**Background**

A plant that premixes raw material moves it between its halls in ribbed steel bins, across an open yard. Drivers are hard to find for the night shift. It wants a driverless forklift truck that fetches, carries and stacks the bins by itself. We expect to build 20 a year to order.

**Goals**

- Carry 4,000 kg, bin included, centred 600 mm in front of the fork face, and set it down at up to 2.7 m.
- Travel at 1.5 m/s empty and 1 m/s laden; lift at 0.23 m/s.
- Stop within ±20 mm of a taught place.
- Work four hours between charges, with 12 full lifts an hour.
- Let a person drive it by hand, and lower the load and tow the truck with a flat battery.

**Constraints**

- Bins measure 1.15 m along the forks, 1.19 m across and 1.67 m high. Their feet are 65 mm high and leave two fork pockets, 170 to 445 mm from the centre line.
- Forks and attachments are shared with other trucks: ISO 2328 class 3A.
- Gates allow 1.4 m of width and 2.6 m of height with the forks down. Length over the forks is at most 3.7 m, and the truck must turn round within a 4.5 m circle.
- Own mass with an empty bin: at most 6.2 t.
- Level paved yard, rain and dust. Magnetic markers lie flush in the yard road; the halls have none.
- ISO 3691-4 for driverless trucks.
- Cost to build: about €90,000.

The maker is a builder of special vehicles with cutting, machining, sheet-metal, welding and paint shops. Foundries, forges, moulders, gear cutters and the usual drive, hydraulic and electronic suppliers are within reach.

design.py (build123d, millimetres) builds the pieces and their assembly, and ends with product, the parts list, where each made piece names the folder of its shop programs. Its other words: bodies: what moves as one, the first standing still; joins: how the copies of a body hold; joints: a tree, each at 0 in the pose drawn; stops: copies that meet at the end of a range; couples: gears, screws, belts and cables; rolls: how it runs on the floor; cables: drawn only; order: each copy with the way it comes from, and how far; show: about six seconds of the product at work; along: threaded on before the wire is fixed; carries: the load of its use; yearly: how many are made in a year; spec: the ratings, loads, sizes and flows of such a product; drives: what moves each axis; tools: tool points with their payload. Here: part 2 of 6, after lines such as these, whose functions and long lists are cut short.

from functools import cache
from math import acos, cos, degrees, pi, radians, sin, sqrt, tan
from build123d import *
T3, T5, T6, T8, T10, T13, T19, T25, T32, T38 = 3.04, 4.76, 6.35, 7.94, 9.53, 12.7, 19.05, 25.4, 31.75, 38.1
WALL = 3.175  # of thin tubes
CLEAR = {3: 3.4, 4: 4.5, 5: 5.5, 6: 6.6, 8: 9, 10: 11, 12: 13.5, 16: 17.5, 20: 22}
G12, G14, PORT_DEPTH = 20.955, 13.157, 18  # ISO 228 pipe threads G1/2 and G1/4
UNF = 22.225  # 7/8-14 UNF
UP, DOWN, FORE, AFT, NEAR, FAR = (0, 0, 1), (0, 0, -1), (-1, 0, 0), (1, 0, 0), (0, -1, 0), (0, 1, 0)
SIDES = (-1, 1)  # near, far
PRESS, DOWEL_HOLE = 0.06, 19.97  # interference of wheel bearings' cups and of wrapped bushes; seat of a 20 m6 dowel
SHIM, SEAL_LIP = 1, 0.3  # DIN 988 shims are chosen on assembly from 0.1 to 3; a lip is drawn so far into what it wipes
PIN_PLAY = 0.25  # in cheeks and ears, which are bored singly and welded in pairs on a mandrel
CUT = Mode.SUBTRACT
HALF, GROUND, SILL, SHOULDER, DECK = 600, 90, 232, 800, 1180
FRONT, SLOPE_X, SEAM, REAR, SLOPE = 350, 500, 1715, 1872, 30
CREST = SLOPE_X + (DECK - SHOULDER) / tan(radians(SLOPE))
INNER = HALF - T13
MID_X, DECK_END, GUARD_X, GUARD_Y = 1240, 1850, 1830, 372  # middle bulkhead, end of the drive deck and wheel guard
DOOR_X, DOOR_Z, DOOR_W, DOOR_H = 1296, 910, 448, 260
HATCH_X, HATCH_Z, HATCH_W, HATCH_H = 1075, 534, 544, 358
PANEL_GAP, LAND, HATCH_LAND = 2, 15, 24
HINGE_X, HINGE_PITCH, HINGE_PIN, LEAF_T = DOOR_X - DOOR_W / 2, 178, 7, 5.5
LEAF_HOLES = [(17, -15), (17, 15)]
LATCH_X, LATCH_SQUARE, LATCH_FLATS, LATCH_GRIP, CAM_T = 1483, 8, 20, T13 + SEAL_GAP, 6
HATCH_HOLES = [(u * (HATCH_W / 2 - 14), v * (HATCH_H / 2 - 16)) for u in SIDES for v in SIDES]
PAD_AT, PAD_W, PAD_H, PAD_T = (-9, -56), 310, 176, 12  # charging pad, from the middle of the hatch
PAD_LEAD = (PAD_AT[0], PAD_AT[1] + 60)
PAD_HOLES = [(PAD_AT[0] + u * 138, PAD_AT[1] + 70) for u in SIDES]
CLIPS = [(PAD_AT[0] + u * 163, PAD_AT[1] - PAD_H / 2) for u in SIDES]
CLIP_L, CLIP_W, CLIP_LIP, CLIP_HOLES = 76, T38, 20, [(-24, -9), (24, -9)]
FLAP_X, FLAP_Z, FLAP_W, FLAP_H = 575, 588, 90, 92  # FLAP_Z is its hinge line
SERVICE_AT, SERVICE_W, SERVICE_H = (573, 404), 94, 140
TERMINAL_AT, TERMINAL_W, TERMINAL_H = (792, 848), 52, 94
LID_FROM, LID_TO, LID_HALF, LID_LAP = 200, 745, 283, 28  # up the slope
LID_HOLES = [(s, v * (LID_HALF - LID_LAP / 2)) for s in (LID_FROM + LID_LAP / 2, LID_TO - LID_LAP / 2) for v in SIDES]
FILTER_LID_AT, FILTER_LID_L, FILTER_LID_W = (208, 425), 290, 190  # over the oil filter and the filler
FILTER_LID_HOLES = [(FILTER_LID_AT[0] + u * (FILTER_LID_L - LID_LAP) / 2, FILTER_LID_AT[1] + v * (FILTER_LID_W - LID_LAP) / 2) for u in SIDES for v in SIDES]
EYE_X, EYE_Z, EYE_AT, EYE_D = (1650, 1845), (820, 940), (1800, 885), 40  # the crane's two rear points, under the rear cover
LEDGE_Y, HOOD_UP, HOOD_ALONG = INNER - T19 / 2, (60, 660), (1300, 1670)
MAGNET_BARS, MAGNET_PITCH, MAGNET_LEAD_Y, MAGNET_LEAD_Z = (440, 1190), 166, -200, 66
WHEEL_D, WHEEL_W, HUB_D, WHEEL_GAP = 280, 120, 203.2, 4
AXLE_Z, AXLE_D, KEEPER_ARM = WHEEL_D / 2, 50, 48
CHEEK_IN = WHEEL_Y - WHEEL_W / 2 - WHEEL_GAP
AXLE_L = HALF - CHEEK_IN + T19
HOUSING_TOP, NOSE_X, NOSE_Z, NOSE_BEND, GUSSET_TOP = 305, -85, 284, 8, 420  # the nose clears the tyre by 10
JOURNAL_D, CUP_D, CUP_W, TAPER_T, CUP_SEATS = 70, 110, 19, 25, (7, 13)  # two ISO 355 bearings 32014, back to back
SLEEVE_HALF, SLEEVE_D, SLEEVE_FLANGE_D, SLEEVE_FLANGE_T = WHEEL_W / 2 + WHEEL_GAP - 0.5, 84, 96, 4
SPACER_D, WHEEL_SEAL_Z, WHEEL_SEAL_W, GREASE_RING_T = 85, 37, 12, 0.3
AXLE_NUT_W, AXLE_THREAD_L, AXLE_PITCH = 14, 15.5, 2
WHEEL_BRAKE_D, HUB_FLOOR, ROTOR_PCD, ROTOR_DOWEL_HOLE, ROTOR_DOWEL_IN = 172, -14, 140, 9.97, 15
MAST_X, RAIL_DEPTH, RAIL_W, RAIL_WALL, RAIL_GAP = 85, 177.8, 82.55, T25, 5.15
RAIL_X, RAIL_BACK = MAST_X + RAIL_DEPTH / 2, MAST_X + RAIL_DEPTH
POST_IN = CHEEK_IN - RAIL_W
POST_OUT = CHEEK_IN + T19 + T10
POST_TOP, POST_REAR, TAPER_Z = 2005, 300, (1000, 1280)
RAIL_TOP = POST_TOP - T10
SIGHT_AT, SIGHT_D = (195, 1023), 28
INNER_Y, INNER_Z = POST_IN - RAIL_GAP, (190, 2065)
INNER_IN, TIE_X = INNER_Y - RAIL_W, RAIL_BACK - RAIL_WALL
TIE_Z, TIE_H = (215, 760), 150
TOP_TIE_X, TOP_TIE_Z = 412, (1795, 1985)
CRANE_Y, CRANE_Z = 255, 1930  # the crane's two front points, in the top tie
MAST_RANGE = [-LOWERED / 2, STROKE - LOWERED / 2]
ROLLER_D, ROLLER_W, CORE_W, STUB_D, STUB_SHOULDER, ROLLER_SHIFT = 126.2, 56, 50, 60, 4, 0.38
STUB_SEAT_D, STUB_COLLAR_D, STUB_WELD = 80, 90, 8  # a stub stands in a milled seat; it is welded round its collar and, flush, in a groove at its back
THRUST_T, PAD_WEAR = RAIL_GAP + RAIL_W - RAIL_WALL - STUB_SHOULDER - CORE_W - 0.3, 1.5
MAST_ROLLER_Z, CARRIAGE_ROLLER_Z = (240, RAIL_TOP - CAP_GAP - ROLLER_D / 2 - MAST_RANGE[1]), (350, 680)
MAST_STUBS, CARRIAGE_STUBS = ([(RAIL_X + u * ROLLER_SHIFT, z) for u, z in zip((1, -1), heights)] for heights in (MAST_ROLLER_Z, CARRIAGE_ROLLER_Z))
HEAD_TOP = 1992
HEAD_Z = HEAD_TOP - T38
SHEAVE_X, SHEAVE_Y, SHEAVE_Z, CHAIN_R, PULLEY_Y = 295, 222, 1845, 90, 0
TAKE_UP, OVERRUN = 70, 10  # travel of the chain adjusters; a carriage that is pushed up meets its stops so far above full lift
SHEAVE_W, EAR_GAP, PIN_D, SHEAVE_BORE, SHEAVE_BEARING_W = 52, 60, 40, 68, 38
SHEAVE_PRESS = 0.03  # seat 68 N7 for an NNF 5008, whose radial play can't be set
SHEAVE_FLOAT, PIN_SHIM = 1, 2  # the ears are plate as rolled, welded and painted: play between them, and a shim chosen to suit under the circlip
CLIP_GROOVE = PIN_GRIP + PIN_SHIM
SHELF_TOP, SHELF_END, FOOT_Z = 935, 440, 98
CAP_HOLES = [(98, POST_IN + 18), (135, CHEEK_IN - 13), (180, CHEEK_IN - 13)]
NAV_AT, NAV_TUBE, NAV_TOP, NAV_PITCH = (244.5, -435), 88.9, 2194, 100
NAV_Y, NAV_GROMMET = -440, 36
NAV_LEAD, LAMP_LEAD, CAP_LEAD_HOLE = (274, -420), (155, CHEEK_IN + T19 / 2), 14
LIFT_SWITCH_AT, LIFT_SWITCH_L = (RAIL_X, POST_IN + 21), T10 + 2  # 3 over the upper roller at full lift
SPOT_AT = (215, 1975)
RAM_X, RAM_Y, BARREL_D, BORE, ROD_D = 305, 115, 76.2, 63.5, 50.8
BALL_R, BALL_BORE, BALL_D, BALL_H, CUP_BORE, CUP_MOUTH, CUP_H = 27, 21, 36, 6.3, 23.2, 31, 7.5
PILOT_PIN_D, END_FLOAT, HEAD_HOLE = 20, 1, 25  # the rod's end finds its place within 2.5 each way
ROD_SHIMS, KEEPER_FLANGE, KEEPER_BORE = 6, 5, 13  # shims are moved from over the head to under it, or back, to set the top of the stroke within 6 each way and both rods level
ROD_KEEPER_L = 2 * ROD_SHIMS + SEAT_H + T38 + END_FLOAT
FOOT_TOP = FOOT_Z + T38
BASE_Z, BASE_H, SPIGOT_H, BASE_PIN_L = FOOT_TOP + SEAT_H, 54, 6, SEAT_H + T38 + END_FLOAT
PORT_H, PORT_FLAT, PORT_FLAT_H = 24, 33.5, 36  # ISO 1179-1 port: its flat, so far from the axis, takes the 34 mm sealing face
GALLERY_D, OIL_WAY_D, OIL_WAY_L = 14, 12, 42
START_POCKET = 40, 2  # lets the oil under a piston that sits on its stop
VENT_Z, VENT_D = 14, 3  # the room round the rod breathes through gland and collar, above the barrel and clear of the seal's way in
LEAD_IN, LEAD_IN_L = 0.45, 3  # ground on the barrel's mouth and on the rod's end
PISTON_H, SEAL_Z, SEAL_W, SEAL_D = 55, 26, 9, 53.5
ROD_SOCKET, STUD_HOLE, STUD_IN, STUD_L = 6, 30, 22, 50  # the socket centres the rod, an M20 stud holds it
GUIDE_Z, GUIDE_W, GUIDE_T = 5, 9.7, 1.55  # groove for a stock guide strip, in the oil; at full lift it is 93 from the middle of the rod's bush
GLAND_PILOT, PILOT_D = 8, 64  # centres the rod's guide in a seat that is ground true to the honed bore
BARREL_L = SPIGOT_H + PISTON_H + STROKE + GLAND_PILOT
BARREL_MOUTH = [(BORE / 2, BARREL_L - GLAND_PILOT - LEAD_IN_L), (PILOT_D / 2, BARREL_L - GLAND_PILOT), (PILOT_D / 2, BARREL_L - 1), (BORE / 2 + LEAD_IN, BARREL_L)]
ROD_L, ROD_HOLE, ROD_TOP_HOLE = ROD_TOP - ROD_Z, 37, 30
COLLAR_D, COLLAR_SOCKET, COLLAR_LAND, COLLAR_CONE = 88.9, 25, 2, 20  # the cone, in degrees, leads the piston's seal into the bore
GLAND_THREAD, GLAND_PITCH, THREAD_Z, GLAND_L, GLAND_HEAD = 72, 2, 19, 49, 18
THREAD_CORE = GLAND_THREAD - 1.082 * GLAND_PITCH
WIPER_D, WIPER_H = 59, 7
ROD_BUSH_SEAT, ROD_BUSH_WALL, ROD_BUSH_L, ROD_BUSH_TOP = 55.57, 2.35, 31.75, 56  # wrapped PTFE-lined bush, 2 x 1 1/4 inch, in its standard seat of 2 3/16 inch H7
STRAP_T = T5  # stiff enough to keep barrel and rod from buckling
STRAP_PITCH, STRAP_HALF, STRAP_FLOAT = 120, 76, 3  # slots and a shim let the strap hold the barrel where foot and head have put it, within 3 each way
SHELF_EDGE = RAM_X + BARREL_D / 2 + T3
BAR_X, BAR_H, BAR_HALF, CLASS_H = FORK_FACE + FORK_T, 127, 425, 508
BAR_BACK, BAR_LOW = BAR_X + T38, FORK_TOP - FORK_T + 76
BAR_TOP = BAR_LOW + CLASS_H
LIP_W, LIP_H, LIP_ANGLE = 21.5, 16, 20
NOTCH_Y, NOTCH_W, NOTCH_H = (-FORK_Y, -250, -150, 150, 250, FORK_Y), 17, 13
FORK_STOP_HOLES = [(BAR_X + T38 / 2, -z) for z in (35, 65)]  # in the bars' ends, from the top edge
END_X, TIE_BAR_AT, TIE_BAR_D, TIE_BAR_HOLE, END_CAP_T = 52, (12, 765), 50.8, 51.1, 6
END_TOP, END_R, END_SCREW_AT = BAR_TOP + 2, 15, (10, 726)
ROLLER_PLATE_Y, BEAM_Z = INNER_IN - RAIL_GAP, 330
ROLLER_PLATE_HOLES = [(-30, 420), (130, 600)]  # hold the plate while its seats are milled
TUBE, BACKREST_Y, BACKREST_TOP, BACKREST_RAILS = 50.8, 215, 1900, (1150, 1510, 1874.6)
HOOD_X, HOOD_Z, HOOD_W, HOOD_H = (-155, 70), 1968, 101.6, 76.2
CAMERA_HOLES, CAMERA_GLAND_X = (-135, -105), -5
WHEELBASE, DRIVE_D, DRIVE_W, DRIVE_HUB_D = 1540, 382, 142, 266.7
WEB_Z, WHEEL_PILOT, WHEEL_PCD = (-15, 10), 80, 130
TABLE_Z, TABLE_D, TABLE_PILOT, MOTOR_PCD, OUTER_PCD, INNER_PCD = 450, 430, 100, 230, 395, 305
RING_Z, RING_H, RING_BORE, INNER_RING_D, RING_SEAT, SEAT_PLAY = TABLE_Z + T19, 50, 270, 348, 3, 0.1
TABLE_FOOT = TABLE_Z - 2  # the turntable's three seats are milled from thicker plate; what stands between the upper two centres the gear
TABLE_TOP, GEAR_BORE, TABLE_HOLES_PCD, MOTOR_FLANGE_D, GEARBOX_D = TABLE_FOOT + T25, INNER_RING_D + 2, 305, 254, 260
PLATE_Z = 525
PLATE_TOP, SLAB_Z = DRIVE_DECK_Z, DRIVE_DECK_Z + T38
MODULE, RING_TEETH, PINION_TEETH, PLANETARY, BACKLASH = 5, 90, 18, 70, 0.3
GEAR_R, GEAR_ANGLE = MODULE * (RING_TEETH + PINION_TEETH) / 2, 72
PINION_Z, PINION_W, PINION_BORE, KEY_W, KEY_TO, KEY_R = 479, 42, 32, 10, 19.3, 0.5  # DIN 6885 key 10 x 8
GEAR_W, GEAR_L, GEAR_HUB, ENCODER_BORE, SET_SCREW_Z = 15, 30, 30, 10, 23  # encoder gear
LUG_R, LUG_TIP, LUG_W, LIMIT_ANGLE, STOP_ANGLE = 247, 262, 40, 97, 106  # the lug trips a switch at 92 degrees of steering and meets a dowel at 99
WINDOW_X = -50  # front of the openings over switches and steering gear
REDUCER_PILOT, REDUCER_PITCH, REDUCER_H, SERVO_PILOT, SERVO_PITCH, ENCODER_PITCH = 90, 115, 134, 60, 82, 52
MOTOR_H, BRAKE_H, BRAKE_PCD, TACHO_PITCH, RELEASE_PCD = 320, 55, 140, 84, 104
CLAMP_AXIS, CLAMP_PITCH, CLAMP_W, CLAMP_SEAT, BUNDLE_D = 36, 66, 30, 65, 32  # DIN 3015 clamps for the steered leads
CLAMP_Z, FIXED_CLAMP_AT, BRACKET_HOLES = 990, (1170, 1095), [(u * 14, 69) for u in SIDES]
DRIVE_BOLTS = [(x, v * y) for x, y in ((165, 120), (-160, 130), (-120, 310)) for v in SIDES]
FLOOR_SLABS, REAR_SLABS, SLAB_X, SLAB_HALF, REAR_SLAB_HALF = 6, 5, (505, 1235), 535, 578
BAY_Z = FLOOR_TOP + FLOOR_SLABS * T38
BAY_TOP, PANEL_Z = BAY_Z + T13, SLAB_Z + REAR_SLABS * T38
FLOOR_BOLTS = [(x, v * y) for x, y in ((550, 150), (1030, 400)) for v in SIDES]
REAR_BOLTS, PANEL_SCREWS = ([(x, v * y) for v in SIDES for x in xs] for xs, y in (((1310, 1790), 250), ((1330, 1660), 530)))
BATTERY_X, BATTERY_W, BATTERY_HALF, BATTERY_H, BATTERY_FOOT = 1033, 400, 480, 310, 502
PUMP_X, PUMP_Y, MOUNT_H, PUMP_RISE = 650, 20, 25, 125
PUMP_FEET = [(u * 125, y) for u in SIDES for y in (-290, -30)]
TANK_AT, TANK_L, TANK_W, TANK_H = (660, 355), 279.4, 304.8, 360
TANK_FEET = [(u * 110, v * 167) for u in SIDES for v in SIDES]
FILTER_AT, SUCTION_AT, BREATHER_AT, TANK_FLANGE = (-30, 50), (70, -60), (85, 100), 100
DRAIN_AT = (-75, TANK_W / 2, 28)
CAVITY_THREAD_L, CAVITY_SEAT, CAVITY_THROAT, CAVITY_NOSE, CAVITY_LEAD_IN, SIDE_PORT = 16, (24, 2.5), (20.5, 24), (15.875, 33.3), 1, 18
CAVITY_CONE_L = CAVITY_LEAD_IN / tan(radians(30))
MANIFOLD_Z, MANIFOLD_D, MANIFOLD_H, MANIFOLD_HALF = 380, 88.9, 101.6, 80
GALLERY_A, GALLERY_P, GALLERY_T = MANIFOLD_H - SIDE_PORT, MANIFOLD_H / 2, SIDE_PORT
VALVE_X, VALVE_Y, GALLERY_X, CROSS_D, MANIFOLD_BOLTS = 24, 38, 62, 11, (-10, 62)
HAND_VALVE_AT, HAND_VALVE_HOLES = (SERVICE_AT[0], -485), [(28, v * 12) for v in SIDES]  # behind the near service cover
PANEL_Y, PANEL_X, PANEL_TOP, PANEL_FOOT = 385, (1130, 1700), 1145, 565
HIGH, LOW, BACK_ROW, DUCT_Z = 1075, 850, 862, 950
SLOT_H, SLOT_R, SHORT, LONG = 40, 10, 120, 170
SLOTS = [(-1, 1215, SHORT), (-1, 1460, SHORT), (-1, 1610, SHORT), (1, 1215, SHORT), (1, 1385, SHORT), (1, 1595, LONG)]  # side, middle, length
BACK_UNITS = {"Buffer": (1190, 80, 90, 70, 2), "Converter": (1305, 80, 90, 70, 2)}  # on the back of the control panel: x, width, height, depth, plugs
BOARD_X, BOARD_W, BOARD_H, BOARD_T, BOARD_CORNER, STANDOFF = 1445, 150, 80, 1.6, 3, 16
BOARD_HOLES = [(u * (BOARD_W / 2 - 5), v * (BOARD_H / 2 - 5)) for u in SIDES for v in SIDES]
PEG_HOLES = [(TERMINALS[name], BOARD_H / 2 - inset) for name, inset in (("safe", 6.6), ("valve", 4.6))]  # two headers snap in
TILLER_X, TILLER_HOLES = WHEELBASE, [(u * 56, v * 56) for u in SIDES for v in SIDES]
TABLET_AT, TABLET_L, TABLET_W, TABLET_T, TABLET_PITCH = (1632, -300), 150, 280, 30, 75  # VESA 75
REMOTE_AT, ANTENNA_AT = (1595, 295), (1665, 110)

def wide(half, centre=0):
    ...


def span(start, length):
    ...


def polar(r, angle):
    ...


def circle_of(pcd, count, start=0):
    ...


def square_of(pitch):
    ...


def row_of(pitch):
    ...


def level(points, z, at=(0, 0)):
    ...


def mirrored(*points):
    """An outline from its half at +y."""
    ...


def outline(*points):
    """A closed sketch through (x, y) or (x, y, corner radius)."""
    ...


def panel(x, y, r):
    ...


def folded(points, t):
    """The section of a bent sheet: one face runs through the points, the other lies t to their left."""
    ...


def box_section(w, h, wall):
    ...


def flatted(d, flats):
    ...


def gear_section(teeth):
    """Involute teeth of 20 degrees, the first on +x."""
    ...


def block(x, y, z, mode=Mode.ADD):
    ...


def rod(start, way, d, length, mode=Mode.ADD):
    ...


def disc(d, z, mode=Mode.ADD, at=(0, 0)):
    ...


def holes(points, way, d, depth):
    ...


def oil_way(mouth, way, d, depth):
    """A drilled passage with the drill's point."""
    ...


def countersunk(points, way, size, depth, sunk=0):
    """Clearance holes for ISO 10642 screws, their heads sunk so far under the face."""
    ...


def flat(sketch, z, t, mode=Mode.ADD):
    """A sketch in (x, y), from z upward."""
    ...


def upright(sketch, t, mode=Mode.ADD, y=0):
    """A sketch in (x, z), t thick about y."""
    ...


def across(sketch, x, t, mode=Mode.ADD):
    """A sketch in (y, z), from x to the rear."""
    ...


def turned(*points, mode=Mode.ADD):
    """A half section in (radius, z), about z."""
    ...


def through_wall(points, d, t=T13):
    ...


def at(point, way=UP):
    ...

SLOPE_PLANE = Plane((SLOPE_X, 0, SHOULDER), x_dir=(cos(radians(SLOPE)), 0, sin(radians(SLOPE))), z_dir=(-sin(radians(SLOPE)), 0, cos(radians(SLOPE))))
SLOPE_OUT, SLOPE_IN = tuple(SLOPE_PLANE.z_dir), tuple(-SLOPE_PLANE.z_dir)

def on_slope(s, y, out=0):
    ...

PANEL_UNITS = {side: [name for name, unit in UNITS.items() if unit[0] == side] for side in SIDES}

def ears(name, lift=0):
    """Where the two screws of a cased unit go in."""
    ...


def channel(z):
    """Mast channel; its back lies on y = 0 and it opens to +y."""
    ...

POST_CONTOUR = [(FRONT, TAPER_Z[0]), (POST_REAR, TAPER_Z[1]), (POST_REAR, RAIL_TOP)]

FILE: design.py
@cache
def make_post_side():
    with BuildPart() as side:
        upright(outline((MAST_X, HOUSING_TOP), (FRONT, HOUSING_TOP), *POST_CONTOUR, (MAST_X, RAIL_TOP)), T10)
        through_wall([SIGHT_AT], SIGHT_D, T10)
        through_wall([SPOT_AT], 8, T10)
    return side.part


@cache
def make_post_inside():
    with BuildPart() as inside:
        upright(outline((RAIL_BACK, SHOULDER - 40), (FRONT, SHOULDER - 40), *POST_CONTOUR, (RAIL_BACK, RAIL_TOP)), T10)
    return inside.part


@cache
def make_post_back():
    with BuildPart() as back:
        upright(folded([(FRONT, SHOULDER - 40), *POST_CONTOUR], T10), POST_OUT - POST_IN - 2 * T10)
    return back.part


@cache
def make_post_front():
    with BuildPart() as strip:
        block(span(MAST_X, T19), wide(T19 / 2), (HOUSING_TOP, RAIL_TOP))
    return strip.part


@cache
def make_mast_foot():
    with BuildPart() as foot:
        block((RAIL_BACK + 4, FRONT), wide(CHEEK_IN - T19), (FOOT_Z, FOOT_TOP))
        holes([(RAM_X, v * RAM_Y, FOOT_TOP) for v in SIDES], DOWN, CLEAR[PILOT_PIN_D], T38)
    return foot.part


@cache
def make_anchor_shelf():
    with BuildPart() as shelf:
        z, edge = SHELF_TOP - T19, SHELF_EDGE
        flat(outline(*mirrored((edge, POST_IN - 5), (FRONT, POST_IN - 5), (FRONT, POST_OUT - T10), (FRONT + 8, POST_OUT - T10), (SHELF_END + 5, 360))), z, T19)
        holes([(SHEAVE_X + CHAIN_R, v * SHEAVE_Y, z) for v in SIDES], UP, CLEAR[20], T19)
        holes(ears("Draw-wire encoder") + ears("Lead tensioner"), DOWN, 5, T19)
        holes([(edge, v * RAM_Y + u, z + T19 / 2) for v in SIDES for u, _ in row_of(STRAP_PITCH)], AFT, 8, 18)
    return shelf.part


@cache
def make_anchor_web():
    with BuildPart() as web:
        block((SHELF_END - T19, SHELF_END), wide(355), (SHOULDER, SHELF_TOP - T19))
    return web.part


@cache
def make_top_tie():
    with BuildPart() as tie:
        half = [(POST_REAR, POST_OUT - 4), (POST_REAR, 400), (TOP_TIE_X, 305)]
        flat(folded(mirrored(*half), T10), TOP_TIE_Z[0], TOP_TIE_Z[1] - TOP_TIE_Z[0])
        holes([(TOP_TIE_X - T10, v * CRANE_Y, CRANE_Z) for v in SIDES], AFT, EYE_D, 2 * T10)
    return tie.part


def post_cap(side):
    """Closes the post. The pistons reach their stop while the upper roller is still CAP_GAP under it."""
    block((MAST_X, POST_REAR), (side * POST_IN, side * POST_OUT), (RAIL_TOP, POST_TOP))
    countersunk([(x, side * y, POST_TOP) for x, y in CAP_HOLES], DOWN, 8, T10)
    holes(level([(LAMP_LEAD[0], side * LAMP_LEAD[1]), (NAV_LEAD[0], -side * NAV_LEAD[1])], RAIL_TOP), UP, CAP_LEAD_HOLE, T10)


@cache
def make_near_cap():
    with BuildPart() as cap:
        post_cap(-1)
    return cap.part


@cache
def make_far_cap():
    with BuildPart() as cap:
        post_cap(1)
        disc(18, (RAIL_TOP, POST_TOP), CUT, LIFT_SWITCH_AT)
    return cap.part


@cache
def make_scanner_post():
    with BuildPart() as post:
        flat(box_section(NAV_TUBE, NAV_TUBE, WALL), POST_TOP, NAV_TOP - POST_TOP)
        rod((-NAV_TUBE / 2, 0, NAV_TOP - NAV_GROMMET), AFT, 20, WALL, CUT)
    return post.part


@cache
def make_scanner_seat():
    with BuildPart() as seat:
        flat(panel(wide(58), wide(58), 6), 0, T6)
        holes(level(square_of(NAV_PITCH), 0), UP, 5, T6)
    return seat.part


# ================================================================ inner mast
def stub_seats(side):
    return [(-side * (x - RAIL_X), 0, z) for x, z in MAST_STUBS]


@cache
def make_inner_rail():
    with BuildPart() as rail:
        channel(INNER_Z)
        holes(stub_seats(-1), FAR, STUB_SEAT_D, RAIL_WALL)
    return rail.part


@cache
def make_far_inner_rail():
    with BuildPart() as rail:
        channel(INNER_Z)
        holes(stub_seats(1), FAR, STUB_SEAT_D, RAIL_WALL)
    return rail.part


@cache
def make_inner_tie():
    with BuildPart() as tie:
        block(span(TIE_X, T19), wide(INNER_IN), (0, TIE_H))
    return tie.part


@cache
def make_mast_head():
    with BuildPart() as head:
        flat(outline(*mirrored((TIE_X, INNER_IN), (RAIL_BACK, INNER_IN), (RAIL_BACK, INNER_Y), (POST_REAR, INNER_Y), (380, 300))), HEAD_Z, T38)
        holes([(RAM_X, v * RAM_Y, HEAD_Z) for v in SIDES], UP, HEAD_HOLE, T38)
    return head.part


@cache
def make_carriage_stop():  # meets the anchor beam while the upper rollers are still in their channels
    with BuildPart() as stop:
        foot, back = BEAM_Z + T19 + MAST_RANGE[1] + OVERRUN, TIE_X + T19
        upright(outline((TIE_X - 35, foot), (back, foot), (back, HEAD_Z), (TIE_X, HEAD_Z), (TIE_X, HEAD_TOP), (TIE_X - 20, HEAD_TOP, 10)), T19)
    return stop.part


@cache
def make_sheave_ear():
    with BuildPart() as ear:
        upright(outline((-45, -45, 40), (45, -45, 40), (45, HEAD_Z - SHEAVE_Z), (-45, HEAD_Z - SHEAVE_Z)), T19)
        through_wall([(0, 0)], PIN_D + PIN_PLAY, T19)
    return ear.part


@cache
def make_roller_stub():
    with BuildPart() as stub:
        back, spigot, collar, shoulder, top = 0.4 - RAIL_WALL, STUB_SEAT_D / 2 - 0.05, STUB_COLLAR_D / 2, STUB_SHOULDER - SHIM, STUB_SHOULDER + CORE_W - 2
        turned((0, back), (spigot - STUB_WELD, back), (spigot, back + STUB_WELD), (spigot, 0), (collar, 0), (collar, shoulder),
               (STUB_D / 2, shoulder), (STUB_D / 2, top - 1), (STUB_D / 2 - 1, top), (0, top))
        holes([(0, 0, top)], DOWN, 6, 16)
    return stub.part


@cache
def make_thrust_pad():  # clamps the roller against its shim, which sets the side play, and takes the side thrust
    with BuildPart() as pad:
        turned((0, 0), (36, 0), (36, THRUST_T - 1), (35, THRUST_T), (0, THRUST_T))
        countersunk([(0, 0, THRUST_T)], DOWN, 6, THRUST_T, PAD_WEAR)
    return pad.part


def sheave_blank(tread_r, groove, flange):
    """Flanged wheel with a shouldered bearing seat."""
    h, seat = SHEAVE_W / 2, (SHEAVE_BORE - SHEAVE_PRESS) / 2
    turned((seat - 3, -h), (flange - 1, -h), (flange, 1 - h), (flange, -groove / 2), (tread_r, -groove / 2), (tread_r, groove / 2), (flange, groove / 2),
           (flange, h - 1), (flange - 1, h), (seat + 1, h), (seat, h - 1), (seat, -SHEAVE_BEARING_W / 2), (seat - 3, -SHEAVE_BEARING_W / 2))


@cache
def make_chain_sheave():
    with BuildPart() as sheave:
        sheave_blank(CHAIN_R - 10, 42, CHAIN_R + 2)
    return sheave.part


@cache
def make_cable_pulley():  # its flanges pass so close under the mast head that a slack lead can't climb out
    with BuildPart() as pulley:
        sheave_blank(CHAIN_R - 5, 14, CHAIN_R + 11)
    return pulley.part


@cache
def make_sheave_pin():  # groove to DIN 471
    with BuildPart() as pin:
        r, end = PIN_D / 2 - 0.02, CLIP_GROOVE + 6
        turned((0, -5), (24, -5), (25, -4), (25, 0), (r, 0), (r, CLIP_GROOVE), (18.75, CLIP_GROOVE), (18.75, CLIP_GROOVE + 2), (r, CLIP_GROOVE + 2),
               (r, end - 1), (r - 1, end), (0, end))
    return pin.part


@cache
def make_sheave_spacer():
    with BuildPart() as spacer:
        length = (EAR_GAP - SHEAVE_BEARING_W - SHEAVE_FLOAT) / 2
        disc(50, (0, length))
        disc(PIN_D + 0.3, (0, length), CUT)
    return spacer.part


# ================================================================ lift cylinders
@cache
def make_cylinder_base():
    with BuildPart() as base:
        r, pin, spigot, top = BARREL_D / 2, PILOT_PIN_D / 2, BORE / 2 - 0.1, BASE_H + SPIGOT_H
        turned((0, -BASE_PIN_L), (pin - 1, -BASE_PIN_L), (pin, 1 - BASE_PIN_L), (pin, 0), (r - 1, 0), (r, 1), (r, BASE_H), (spigot, BASE_H), (spigot, top - 1), (spigot - 1, top), (0, top))
        holes([(0, 0, -BASE_PIN_L)], UP, 8, 20)
        holes([(0, 0, top)], DOWN, *START_POCKET)
        oil_way((0, 0, top), DOWN, GALLERY_D, OIL_WAY_L)
        block((PORT_FLAT, r), wide(r), wide(PORT_FLAT_H / 2, PORT_H), CUT)
        holes([(PORT_FLAT, 0, PORT_H)], FORE, G12, PORT_DEPTH)
        holes([(PORT_FLAT, 0, PORT_H)], FORE, OIL_WAY_D, PORT_FLAT)
    return base.part


@cache
def make_cylinder_barrel():  # honed tube
    with BuildPart() as barrel:
        turned((BARREL_D / 2, BARREL_L), (BARREL_D / 2, 0), (BORE / 2, 0), *BARREL_MOUTH)
    return barrel.part


@cache
def make_cylinder_collar():
    """It is welded on a mandrel that fits its land and the barrel's mouth."""
    with BuildPart() as collar:
        r, socket, thread, core, land = COLLAR_D / 2, BARREL_D / 2 + 0.3, GLAND_THREAD / 2, THREAD_CORE / 2, PILOT_D / 2 + 0.05
        turned((socket, -COLLAR_SOCKET), (r, -COLLAR_SOCKET), (r, GLAND_L), (thread, GLAND_L), (thread, THREAD_Z), (core, THREAD_Z),
               (core, COLLAR_LAND + (core - land) / tan(radians(COLLAR_CONE))), (land, COLLAR_LAND), (land, 0), (socket, 0))
        rod((0, 0, VENT_Z), AFT, 6, COLLAR_D, CUT)
    return collar.part


@cache
def make_cylinder_gland():
    with BuildPart() as gland:
        lip, seat, pilot, thread, top = ROD_D / 2 + 0.5, ROD_BUSH_SEAT / 2, PILOT_D / 2 - 0.03, GLAND_THREAD / 2, GLAND_L + GLAND_HEAD
        airway, mouth = seat + 0.4, ROD_BUSH_TOP - ROD_BUSH_L
        turned((airway, -GLAND_PILOT), (pilot - 1, -GLAND_PILOT), (pilot, 1 - GLAND_PILOT), (pilot, THREAD_Z + 1), (thread - 2, THREAD_Z + 1), (thread, THREAD_Z + 3),
               (thread, GLAND_L - 5), (thread - 1.6, GLAND_L - 5), (thread - 1.6, GLAND_L), (44, GLAND_L), (44, top - 1), (43, top),
               (WIPER_D / 2, top), (WIPER_D / 2, top - WIPER_H), (lip, top - WIPER_H), (lip, ROD_BUSH_TOP), (seat, ROD_BUSH_TOP), (seat, mouth), (airway, mouth - 2))
        rod((0, 0, VENT_Z), AFT, VENT_D, BORE, CUT)
        holes(level(row_of(74), top), DOWN, 6, 8)  # for a pin spanner
    return gland.part


@cache
def make_piston():
    with BuildPart() as piston:
        r, seat, socket, floor = BORE / 2 - 0.3, BORE / 2 - GUIDE_T, ROD_D / 2 + 0.02, PISTON_H - ROD_SOCKET
        turned((0, 0), (r - 1, 0), (r, 1), (r, GUIDE_Z), (seat, GUIDE_Z), (seat, GUIDE_Z + GUIDE_W), (r, GUIDE_Z + GUIDE_W),
               (r, SEAL_Z), (SEAL_D / 2, SEAL_Z), (SEAL_D / 2, SEAL_Z + SEAL_W), (r, SEAL_Z + SEAL_W), (r, PISTON_H - 1), (r - 1, PISTON_H),
               (socket + 0.5, PISTON_H), (socket, PISTON_H - 0.5), (socket, floor), (0, floor))
        holes([(0, 0, floor)], DOWN, 20, STUD_HOLE)
        holes(level(row_of(48), 0), UP, 6, 8)  # for a pin spanner
    return piston.part


@cache
def make_piston_rod():  # hard-chromed bar
    with BuildPart() as bar:
        r = ROD_D / 2
        turned((0, 0), (r, 0), (r, ROD_L - LEAD_IN_L), (r - LEAD_IN, ROD_L), (0, ROD_L))
        holes([(0, 0, 0)], UP, 20, ROD_HOLE)
        holes([(0, 0, ROD_L)], DOWN, 12, ROD_TOP_HOLE)
    return bar.part

@cache
def make_rod_keeper():
    """Screwed tight on the rod's end; its flange keeps the mast head and the spare shims on, with play."""
    with BuildPart() as keeper:
        r, bore, flange, top = PILOT_PIN_D / 2, KEEPER_BORE / 2, BALL_D / 2, ROD_KEEPER_L + KEEPER_FLANGE
        turned((bore, 0), (r - 0.5, 0), (r, 0.5), (r, ROD_KEEPER_L), (flange, ROD_KEEPER_L), (flange, top - 1), (flange - 1, top), (bore, top))
    return keeper.part


@cache
def make_cylinder_strap():
    with BuildPart() as strap:
        r = BARREL_D / 2
        flat(folded(mirrored((r, -STRAP_HALF), (r, -r - 0.5), (-r, -r - 0.5)), STRAP_T), -T19 / 2, T19)
        for u, _ in row_of(STRAP_PITCH):
            across(panel(wide(CLEAR[8] / 2 + STRAP_FLOAT, u), wide(CLEAR[8] / 2), 4), r - STRAP_T, STRAP_T, CUT)
    return strap.part


@cache
def make_strap_shim():  # between the shelf's edge and both barrel and strap; none, one or two are fitted
    with BuildPart() as shim:
        across(panel(wide(STRAP_HALF), wide(T19 / 2), 2), 0, T3)
        holes(level([(0, u) for u, _ in row_of(STRAP_PITCH)], 0), AFT, CLEAR[8], T3)
    return shim.part


# ================================================================ carriage
LIP_RUN = LIP_H * tan(radians(LIP_ANGLE))


@cache
def make_hook_bar():
    """The lip and its flank are those of ISO 2328 class 3; the top edge lies at z = 0."""
    with BuildPart() as bar:
        upright(outline((BAR_X, -BAR_H), (BAR_BACK, -BAR_H), (BAR_BACK, -LIP_H), (BAR_X + LIP_W, -LIP_H), (BAR_X + LIP_W - LIP_RUN, 0), (BAR_X, 0)), 2 * BAR_HALF)
        for y in NOTCH_Y:
            block((BAR_X, BAR_BACK), wide(NOTCH_W / 2, y), (-NOTCH_H, 0), CUT)
        for v in SIDES:
            holes([(x, v * BAR_HALF, z) for x, z in FORK_STOP_HOLES], (0, -v, 0), 8, 20)
    return bar.part


@cache
def make_fork_stop():  # keeps a fork that is shifted from sliding off the upper bar
    with BuildPart() as stop:
        flat(panel(wide(T38 / 2 - 1), (-80, 25), 5), 0, T6)
        countersunk([(0, z, T6) for _, z in FORK_STOP_HOLES], DOWN, 8, T6)
    return stop.part


@cache
def make_end_plate():
    with BuildPart() as plate:
        upright(outline((BAR_BACK, BAR_LOW + 2), (END_X, BAR_LOW + 2, END_R), (END_X, END_TOP, END_R), (BAR_BACK, END_TOP, END_R)), T19)
        for z in ((420, 535), (600, 715)):
            upright(panel(wide(19, 3), z, 18), T19, CUT)
        through_wall([(-26, 470)], 35, T19)
        through_wall([END_SCREW_AT], 6, T19)
        through_wall([TIE_BAR_AT], TIE_BAR_HOLE, T19)
    return plate.part


@cache
def make_roller_plate():
    with BuildPart() as plate:
        back, foot, head, top = TIE_X - 4, CARRIAGE_ROLLER_Z[0] - 65, CARRIAGE_ROLLER_Z[1] + 65, END_TOP - T6
        upright(outline((BAR_BACK, BAR_LOW + 20), (60, BAR_LOW + 20), (110, foot), (back, foot, 20), (back, head, 20), (60, top), (BAR_BACK, top)), T25)
        through_wall([TIE_BAR_AT], TIE_BAR_HOLE, T25)
        through_wall(CARRIAGE_STUBS, STUB_SEAT_D, T25)
        through_wall(ROLLER_PLATE_HOLES, CLEAR[6], T25)
    return plate.part


@cache
def make_end_cover():  # closes the carriage's top, from the end plate to the roller plate
    with BuildPart() as cover:
        block((BAR_BACK + END_R, END_X - END_R), wide((BAR_HALF - T19 - ROLLER_PLATE_Y + T25) / 2), (END_TOP - T6, END_TOP))
    return cover.part


@cache
def make_anchor_beam():
    with BuildPart() as beam:
        block((110, TIE_X - 4), wide(ROLLER_PLATE_Y - T25), span(BEAM_Z, T19))
        holes([(SHEAVE_X - CHAIN_R, v * SHEAVE_Y, BEAM_Z) for v in SIDES], UP, CLEAR[20], T19)
        holes(ears("Junction box"), DOWN, 5, T19)
    return beam.part


@cache
def make_tie_bar():
    with BuildPart() as bar:
        disc(TIE_BAR_D, wide(BAR_HALF))
        for v in SIDES:
            holes([(0, 0, v * BAR_HALF)], (0, 0, -v), 8, 20)
    return bar.part


@cache
def make_end_cap():
    with BuildPart() as cap:
        turned((0, 0), (32, 0), (32, END_CAP_T - 1.5), (30.5, END_CAP_T), (0, END_CAP_T))
        countersunk([(0, 0, END_CAP_T)], DOWN, 8, END_CAP_T)
    return cap.part


@cache
def make_sensor_plate():
    with BuildPart() as plate:
        block(span(BAR_BACK, T13), wide(80), (BAR_LOW + 80, BAR_TOP - 105))
        holes(ears("Load sensor"), AFT, 5, T13)
    return plate.part


@cache
def make_backrest_post():
    with BuildPart() as post:
        flat(box_section(TUBE, TUBE, T5), BAR_TOP - BAR_H, BACKREST_TOP - BAR_TOP + BAR_H)
    return post.part


@cache
def make_backrest_rail():
    with BuildPart() as rail:
        upright(box_section(TUBE, TUBE, WALL), 800)
    return rail.part


@cache
def make_camera_stand():
    with BuildPart() as stand:
        flat(box_section(T38, TUBE, WALL), BACKREST_TOP, HOOD_Z - BACKREST_TOP)
    return stand.part


@cache
def make_camera_hood():
    with BuildPart() as hood:
        across(box_section(HOOD_W, HOOD_H, WALL), HOOD_X[0], HOOD_X[1] - HOOD_X[0])
        countersunk([(x, 0, HOOD_H / 2) for x in CAMERA_HOLES], DOWN, 3, WALL)
        holes([(CAMERA_GLAND_X, -HOOD_W / 2, 0)], FAR, 20, WALL)
    return hood.part


@cache
def make_hood_end():
    with BuildPart() as end:
        across(panel(wide(HOOD_W / 2 - 1.5), wide(HOOD_H / 2 - 1.5), 5), HOOD_X[1], T3)
    return end.part


# ================================================================ wheels
@cache
def make_load_hub():
    """The brake lies in a pocket on its inner side; both bearings stand against one shoulder."""
    with BuildPart() as hub:
        r, h, seat, pocket, mouth = HUB_D / 2, WHEEL_W / 2, (CUP_D - PRESS) / 2, WHEEL_BRAKE_D / 2 + 2, WHEEL_SEAL_Z + WHEEL_SEAL_W
        turned((pocket, -h), (r - 2, -h), (r, 2 - h), (r, h - 2), (r - 2, h), (seat + 1, h), (seat + 1, mouth + 1), (seat, mouth), (seat, CUP_SEATS[1]), (seat - 5, CUP_SEATS[1]),
               (seat - 5, CUP_SEATS[0]), (seat, CUP_SEATS[0]), (seat, HUB_FLOOR + 1), (seat + 1, HUB_FLOOR), (pocket, HUB_FLOOR))
        holes(level(circle_of(ROTOR_PCD, 4, 45), HUB_FLOOR), UP, ROTOR_DOWEL_HOLE, ROTOR_DOWEL_IN)
    return hub.part


@cache
def make_axle_sleeve():  # brake and bearings are built on it and set by its nut, on the bench
    with BuildPart() as sleeve:
        h, bore, r, body, flange = SLEEVE_HALF, AXLE_D / 2 + 0.05, JOURNAL_D / 2 - 0.02, SLEEVE_D / 2, SLEEVE_FLANGE_D / 2
        shoulder, relief = CUP_SEATS[0] - TAPER_T - GREASE_RING_T, h - AXLE_THREAD_L
        turned((bore + 1, -h), (flange - 1, -h), (flange, 1 - h), (flange, SLEEVE_FLANGE_T - h), (body, SLEEVE_FLANGE_T - h), (body, shoulder), (r, shoulder),
               (r, relief - 4), (r - 1.6, relief - 4), (r - 1.6, relief), (r, relief), (r, h - 1.5), (r - 1.5, h), (bore + 1, h), (bore, h - 1), (bore, 1 - h))
    return sleeve.part


@cache
def make_axle_pin():
    with BuildPart() as pin:
        r = AXLE_D / 2 - 0.02
        turned((0, -AXLE_L), (r - 2, -AXLE_L), (r, 2 - AXLE_L), (r, -1), (r - 1, 0), (0, 0))
        holes([(0, 0, 0)], DOWN, 10, 22)
    return pin.part


@cache
def make_axle_keeper():
    with BuildPart() as keeper:
        big, small = 40, 16
        slant = degrees(acos((big - small) / KEEPER_ARM))
        disc(2 * big, (0, T10))
        disc(2 * small, (0, T10), at=(KEEPER_ARM, 0))
        flat(outline(*mirrored(polar(big, slant), (KEEPER_ARM + polar(small, slant)[0], polar(small, slant)[1]))), 0, T10)
        countersunk([(0, 0, T10)], DOWN, 10, T10)
        holes([(KEEPER_ARM, 0, 0)], UP, CLEAR[10], T10)
    return keeper.part


@cache
def make_wheel_spacer():  # the seal runs on it
    with BuildPart() as spacer:
        r, bore, length = SPACER_D / 2, JOURNAL_D / 2 + 0.1, SLEEVE_HALF - AXLE_NUT_W - CUP_SEATS[1] - TAPER_T
        turned((bore, 0), (r - 1, 0), (r, 1), (r, length), (bore, length))
    return spacer.part


@cache
def make_drive_hub():
    with BuildPart() as hub:
        r, h, dish, bore = DRIVE_HUB_D / 2, DRIVE_W / 2, 112.5, WHEEL_PILOT / 2
        turned((bore, WEB_Z[0]), (dish, WEB_Z[0]), (dish, -h), (r - 2, -h), (r, 2 - h), (r, h - 2), (r - 2, h), (dish, h), (dish, WEB_Z[1]), (bore + 1, WEB_Z[1]), (bore, WEB_Z[1] - 1))
        holes(level(circle_of(WHEEL_PCD, 6), WEB_Z[0]), UP, CLEAR[16], WEB_Z[1] - WEB_Z[0])
    return hub.part


# ================================================================ steering, about the steering axis
GEAR_AT, ENCODER_AT = polar(GEAR_R, GEAR_ANGLE), polar(GEAR_R, -GEAR_ANGLE)
STOP_PINS, LIMIT_SWITCHES = ([polar(LUG_R, v * angle) for v in SIDES] for angle in (STOP_ANGLE, LIMIT_ANGLE))


@cache
def make_drive_plate():
    with BuildPart() as plate:
        flat(panel(wide(190), wide(340), 25), PLATE_Z, T32)
        disc(RING_BORE, (PLATE_Z, PLATE_TOP), CUT)
        disc(INNER_RING_D + SEAT_PLAY, span(PLATE_Z, RING_SEAT), CUT)
        holes(level(circle_of(INNER_PCD, 12, 15), PLATE_Z), UP, CLEAR[12], T32)
        holes(level(DRIVE_BOLTS, PLATE_Z), UP, 16, T32)
        disc(REDUCER_PILOT, (PLATE_Z, PLATE_TOP), CUT, GEAR_AT)
        holes(level(square_of(REDUCER_PITCH), PLATE_Z, GEAR_AT), UP, 8, T32)
        holes(level([ENCODER_AT], PLATE_Z), UP, 20, T32)
        holes(level(STOP_PINS, PLATE_Z), UP, DOWEL_HOLE, T32)
        holes(level(square_of(ENCODER_PITCH), PLATE_Z, ENCODER_AT), UP, 5, T32)
        holes(level(LIMIT_SWITCHES, PLATE_Z), UP, 18, T32)
    return plate.part


def turntable_plate():
    disc(TABLE_D, (TABLE_FOOT, TABLE_TOP))
    block((0, LUG_TIP), wide(LUG_W / 2), (TABLE_FOOT, TABLE_TOP))
    disc(TABLE_PILOT, (TABLE_FOOT, TABLE_TOP), CUT)
    holes(level(circle_of(MOTOR_PCD, 8, 22.5) + circle_of(OUTER_PCD, 12, 15), TABLE_FOOT), UP, CLEAR[12], T25)
    holes(level(circle_of(TABLE_HOLES_PCD, 4), TABLE_FOOT), UP, CLEAR[6], T25)  # drains


@cache
def make_turntable():
    """Motor and gearbox stand on parallel seats, with their spigots in one bore."""
    with BuildPart() as table:
        turntable_plate()
        pilot = (GEAR_BORE - SEAT_PLAY) / 2
        turned((pilot, RING_Z), (TABLE_D, RING_Z), (TABLE_D, TABLE_TOP), (pilot, TABLE_TOP), mode=CUT)
        disc(MOTOR_FLANGE_D + 2, (RING_Z, TABLE_TOP), CUT)
        disc(GEARBOX_D + 2, (TABLE_FOOT, TABLE_Z), CUT)
    return table.part


@cache
def make_lead_bracket():  # stands on the brake and holds the steered leads' clamp on the axis
    with BuildPart() as bracket:
        foot, half, top = RING_Z + MOTOR_H + BRAKE_H, CLAMP_PITCH / 2 + 10, CLAMP_Z + CLAMP_W / 2
        across(folded([(CLAMP_AXIS, top), (CLAMP_AXIS, foot), (80, foot)], T6), -half, 2 * half)
        for u in SIDES:
            block((u * 24, u * half), (0, 80), (foot, top - CLAMP_W), CUT)
        holes(level(BRACKET_HOLES, foot), UP, CLEAR[6], T6)
        holes([(u, CLAMP_AXIS, CLAMP_Z) for u, _ in row_of(CLAMP_PITCH)], FAR, 6, T6)
    return bracket.part


@cache
def make_steering_pinion():
    with BuildPart() as pinion:
        flat(gear_section(PINION_TEETH), 0, PINION_W)
        disc(PINION_BORE, (0, PINION_W), CUT)
        flat(panel((0, KEY_TO), wide(KEY_W / 2), KEY_R), 0, PINION_W, CUT)
    return pinion.part


@cache
def make_encoder_gear():
    with BuildPart() as gear:
        flat(gear_section(PINION_TEETH), 0, GEAR_W)
        disc(GEAR_HUB, (GEAR_W, GEAR_L))
        disc(ENCODER_BORE, (0, GEAR_L), CUT)
        holes([(GEAR_HUB / 2, 0, SET_SCREW_Z)], FORE, 5, 11)
    return gear.part


# ================================================================ ballast and power bay
@cache
def make_floor_slab():
    with BuildPart() as slab:
        flat(panel(SLAB_X, wide(SLAB_HALF), 25), 0, T38)
        holes(level(FLOOR_BOLTS, 0), UP, CLEAR[20], T38)
    return slab.part


def rear_slab_plate():
    flat(panel((MID_X + T19 + 12, DECK_END), wide(REAR_SLAB_HALF), 25), 0, T38)
    window = mirrored((-190, 160, 30), (WINDOW_X, 160, 20), (WINDOW_X, 335, 20), (190, 335, 20))  # round the motor and the steering gear
    flat(Pos(WHEELBASE, 0) * outline(*window), 0, T38, CUT)
    holes(level(DRIVE_BOLTS[-2:], 0, (WHEELBASE, 0)), UP, 60, T38)  # room for a socket
    holes(level(REAR_BOLTS, 0), UP, CLEAR[20], T38)


@cache
def make_rear_slab():
    with BuildPart() as slab:
        rear_slab_plate()
    return slab.part


@cache
def make_top_slab():
    with BuildPart() as slab:
        rear_slab_plate()
        holes(level(PANEL_SCREWS, T38), DOWN, 8, 20)
    return slab.part


@cache
def make_bay_plate():
    with BuildPart() as plate:
        flat(panel(SLAB_X, wide(SLAB_HALF), 25), BAY_Z, T13)
        holes(level(FLOOR_BOLTS, BAY_Z), UP, CLEAR[20], T13)
        holes(level(PUMP_FEET, BAY_Z, (PUMP_X, PUMP_Y)) + level(TANK_FEET, BAY_Z, TANK_AT), UP, 8, T13)
        holes(level(HAND_VALVE_HOLES, BAY_Z, HAND_VALVE_AT), UP, 5, T13)
    return plate.part


@cache
def make_battery_rail():
    with BuildPart() as rail:
        block(wide(TUBE / 2), wide(SLAB_HALF - 10), (0, T25))
        holes([(0, v * BATTERY_FOOT, 0) for v in SIDES], UP, 10, T25)
    return rail.part


@cache
def make_tank_shell():
    with BuildPart() as shell:
        flat(box_section(TANK_L, TANK_W, T5), T6, TANK_H)
        holes([DRAIN_AT], NEAR, 19, T5)
    return shell.part


@cache
def make_tank_bottom():
    with BuildPart() as bottom:
        flat(panel(wide(TANK_L / 2 + 7), wide(180), 15), 0, T6)
        holes(level(TANK_FEET, 0), UP, CLEAR[8], T6)
    return bottom.part


@cache
def make_tank_top():
    with BuildPart() as top:
        flat(panel(wide(TANK_L / 2 + 7), wide(TANK_W / 2 + 3), 15), -T10, T10)
        for place, turn in ((FILTER_AT, 90), (SUCTION_AT, 0)):
            disc(62, (-T10, 0), CUT, place)
            holes(level(circle_of(TANK_FLANGE, 2, turn), 0, place), DOWN, 8, T10)
        disc(G12, (-T10, 0), CUT, BREATHER_AT)
    return top.part


CAVITIES = [  # check, relief and lowering valve: mouth, way in, depth of the oil way from the mouth
    ((VALVE_X, -VALVE_Y, MANIFOLD_H), DOWN, GALLERY_P + 1), ((VALVE_X, -VALVE_Y, 0), UP, GALLERY_P + 1), ((VALVE_X, VALVE_Y, MANIFOLD_H), DOWN, MANIFOLD_H - GALLERY_T + 7)]
REAR_PORTS = [(MANIFOLD_D, y, z) for y, z in ((VALVE_Y, GALLERY_A), (-VALVE_Y, GALLERY_A), (-VALVE_Y, GALLERY_T))]  # pressure sensor; to the hand valve and back
MANIFOLD_HOLES = [  # mouth, way in, steps as (diameter, depth)
    *(((GALLERY_X, v * MANIFOLD_HALF, GALLERY_A), (0, -v, 0), [(G12, PORT_DEPTH), (GALLERY_D, MANIFOLD_HALF + 1)]) for v in SIDES),
    ((VALVE_X, -MANIFOLD_HALF, GALLERY_P), FAR, [(G12, PORT_DEPTH), (OIL_WAY_D, MANIFOLD_HALF - VALVE_Y)]),
    ((VALVE_X, MANIFOLD_HALF, GALLERY_T), NEAR, [(G12, PORT_DEPTH), (OIL_WAY_D, MANIFOLD_HALF + VALVE_Y - 6)]),
    *((port, FORE, [(G14, 15), (CROSS_D, MANIFOLD_D - VALVE_X - 4)]) for port in REAR_PORTS),
    *(((MANIFOLD_D, y, GALLERY_P), FORE, [(CLEAR[8], MANIFOLD_D + 1)]) for y in MANIFOLD_BOLTS),
]


@cache
def make_manifold():
    """The pump feeds gallery P, which the relief valve opens to the tank's gallery T. Behind the check valve gallery A feeds both cylinders;
    only the lowering valve and the hand valve open that to T."""
    with BuildPart() as manifold:
        block((0, MANIFOLD_D), wide(MANIFOLD_HALF), (0, MANIFOLD_H))
        for mouth, way, depth in CAVITIES:
            for step in (CAVITY_SEAT, (UNF, CAVITY_THREAD_L), CAVITY_THROAT, CAVITY_NOSE):
                holes([mouth], way, *step)
            oil_way(mouth, way, GALLERY_D, depth)
            with Locations(at(mouth, way) * Pos(0, 0, CAVITY_THROAT[1])):
                Cone(CAVITY_NOSE[0] / 2 + CAVITY_LEAD_IN, CAVITY_NOSE[0] / 2, CAVITY_CONE_L, align=(Align.CENTER, Align.CENTER, Align.MIN), mode=CUT)
        for mouth, way, steps in MANIFOLD_HOLES:
            for d, depth in steps:
                holes([mouth], way, d, depth)
    return manifold.part


def panel_sheet(side, t=T6):
    """An upright plate on a foot; with two screws out it slides to the rear with all its units."""
    points = [(side * PANEL_Y, PANEL_TOP), (side * PANEL_Y, PANEL_Z + t), (side * PANEL_FOOT, PANEL_Z + t)]
    across(folded(points[::-side], t), PANEL_X[0], PANEL_X[1] - PANEL_X[0])
    holes([(x, y, PANEL_Z) for x, y in PANEL_SCREWS if y * side > 0], UP, CLEAR[8], t)
    holes([p for name in PANEL_UNITS[side] for p in ears(name)], (0, -side, 0), 5, t)
    for _, x, length in (slot for slot in SLOTS if slot[0] == side):
        upright(panel(wide(length / 2, x), wide(SLOT_H / 2, DUCT_Z), SLOT_R), t, CUT, side * (PANEL_Y - t / 2))


@cache
def make_control_panel():
    with BuildPart() as sheet:
        panel_sheet(-1)
        holes([(BOARD_X + u, -PANEL_Y, LOW + v) for u, v in BOARD_HOLES], FAR, 4.2, T6)
        holes([p for name in BACK_UNITS for p in ears(name)], NEAR, 5, T6)
    return sheet.part


@cache
def make_heat_plate():
    with BuildPart() as sheet:
        panel_sheet(1)
        holes([(FIXED_CLAMP_AT[0], PANEL_Y, FIXED_CLAMP_AT[1] + u) for u, _ in row_of(CLAMP_PITCH)], NEAR, 6, T6)
    return sheet.part


@cache
def make_output_board():
    with BuildPart() as board:
        flat(panel(wide(BOARD_W / 2), wide(BOARD_H / 2), BOARD_CORNER), 0, BOARD_T)
        holes(level(BOARD_HOLES, 0), UP, 3.2, BOARD_T)
        holes(level(PEG_HOLES, 0), UP, 3, BOARD_T)
    return board.part


@cache
def make_sensor_spacer():  # holds the magnetic bar off the steel floor and 56 over the road, within the 20 to 60 at which it reads
    with BuildPart() as spacer:
        flat(panel(wide(30), wide(105), 8), -T13, T13)
        holes([(0, u, 0) for u, _ in row_of(MAGNET_PITCH)], DOWN, CLEAR[5], T13)
    return spacer.part


# ================================================================ covers
@cache
def make_hood():
    with BuildPart() as hood:
        upright(folded([(SEAM, DECK), (CREST, DECK), (SLOPE_X, SHOULDER)], T5), 2 * INNER - 2)
        for opening in (panel((LID_FROM + LID_LAP, LID_TO - LID_LAP), wide(LID_HALF - LID_LAP), 20),
                        Pos(FILTER_LID_AT) * panel(wide(FILTER_LID_L / 2 - LID_LAP), wide(FILTER_LID_W / 2 - LID_LAP), 20)):
            extrude(SLOPE_PLANE * opening, amount=T5, dir=SLOPE_IN, mode=CUT)
        holes([on_slope(s, y) for s, y in LID_HOLES + FILTER_LID_HOLES], SLOPE_IN, 5, T5)
        for v in SIDES:
            countersunk([on_slope(s, v * LEDGE_Y) for s in HOOD_UP], SLOPE_IN, 5, T5)
            countersunk([(x, v * LEDGE_Y, DECK) for x in HOOD_ALONG], DOWN, 5, T5)
        holes(level(TILLER_HOLES, DECK, (TILLER_X, 0)), DOWN, CLEAR[6], T5)
        holes([(TILLER_X, 0, DECK)], DOWN, 30, T5)
        holes(level(square_of(TABLET_PITCH), DECK, TABLET_AT), DOWN, CLEAR[4], T5)
        holes([(*TABLET_AT, DECK)], DOWN, 20, T5)
        holes([(*ANTENNA_AT, DECK)], DOWN, 12.5, T5)
    return hood.part


@cache
def make_hood_lid():
    with BuildPart() as lid:
        flat(panel((LID_FROM, LID_TO), wide(LID_HALF), 6), 0, T5)
        countersunk(level(LID_HOLES, T5), DOWN, 5, T5)
    return lid.part


@cache
def make_lid_lip():  # hooks on the opening's lower edge, so that the lid stays when its screws are out
    with BuildPart() as lip:
        block(span(LID_FROM + LID_LAP + 0.5, 20), wide(200), (-T10, 0))
    return lip.part


@cache
def make_filter_lid():
    with BuildPart() as lid:
        flat(Pos(FILTER_LID_AT) * panel(wide(FILTER_LID_L / 2), wide(FILTER_LID_W / 2), 6), 0, T5)
        countersunk(level(FILTER_LID_HOLES, T5), DOWN, 5, T5)
    return lid.part


@cache
def make_door():
    with BuildPart() as door:
        flat(panel(wide(DOOR_W / 2 - PANEL_GAP), wide(DOOR_H / 2 - PANEL_GAP), 5), -T5, T5)
        holes([(HINGE_X - DOOR_X + u, n * HINGE_PITCH / 2 + v, 0) for u, v in LEAF_HOLES for n in SIDES], DOWN, 5, T5)
        flat(Pos(LATCH_X - DOOR_X, 0) * flatted(22.4, LATCH_FLATS + 0.4), -T5, T5, CUT)
    return door.part


def hatch_sheet():
    flat(panel(wide(HATCH_W / 2 - PANEL_GAP), wide(HATCH_H / 2 - PANEL_GAP), 5), -T5, T5)
    countersunk(level(HATCH_HOLES, 0), DOWN, 5, T5)


@cache
def make_near_hatch():
    with BuildPart() as hatch:
        hatch_sheet()
        holes(level(PAD_HOLES, 0) + [p for clip in CLIPS for p in level(CLIP_HOLES, 0, clip)], DOWN, 5, T5)
        disc(30, (-T5, 0), CUT, PAD_LEAD)
    return hatch.part


@cache
def make_far_hatch():
    with BuildPart() as hatch:
        hatch_sheet()
    return hatch.part


@cache
def make_pad_clip():
    with BuildPart() as clip:
        block(wide(CLIP_L / 2), (CLIP_LIP - CLIP_W, CLIP_LIP), (0, T19))
        block(wide(CLIP_L / 2), (0, CLIP_LIP), (0, PAD_T), CUT)
        countersunk(level(CLIP_HOLES, T19), DOWN, 5, T19)
    return clip.part

@cache
def make_flap():
    """Drawn from its hinge line, x downward."""
    with BuildPart() as flap:
        flat(outline(*mirrored((1, FLAP_W / 2, 3), (FLAP_H, FLAP_W / 2, 25))), 0, T5)
        holes(level(LEAF_HOLES, 0), UP, 5, T5)
    return flap.part


@cache
def make_flap_pad():
    with BuildPart() as pad:
        flat(panel((-34, -1), wide(FLAP_W / 2), 3), 0, T13)
        holes([(-u, v, 0) for u, v in LEAF_HOLES], UP, CLEAR[5], T13)
    return pad.part


def small_cover(w, h):
    flat(panel(wide(w / 2), wide(h / 2), 6), 0, T5)
    countersunk([(0, v * (h / 2 - 12), T5) for v in SIDES], DOWN, 5, T5)


@cache
def make_service_cover():
    with BuildPart() as cover:
        small_cover(SERVICE_W, SERVICE_H)
    return cover.part


@cache
def make_terminal_cover():
    with BuildPart() as cover:
        small_cover(TERMINAL_W, TERMINAL_H)
    return cover.part
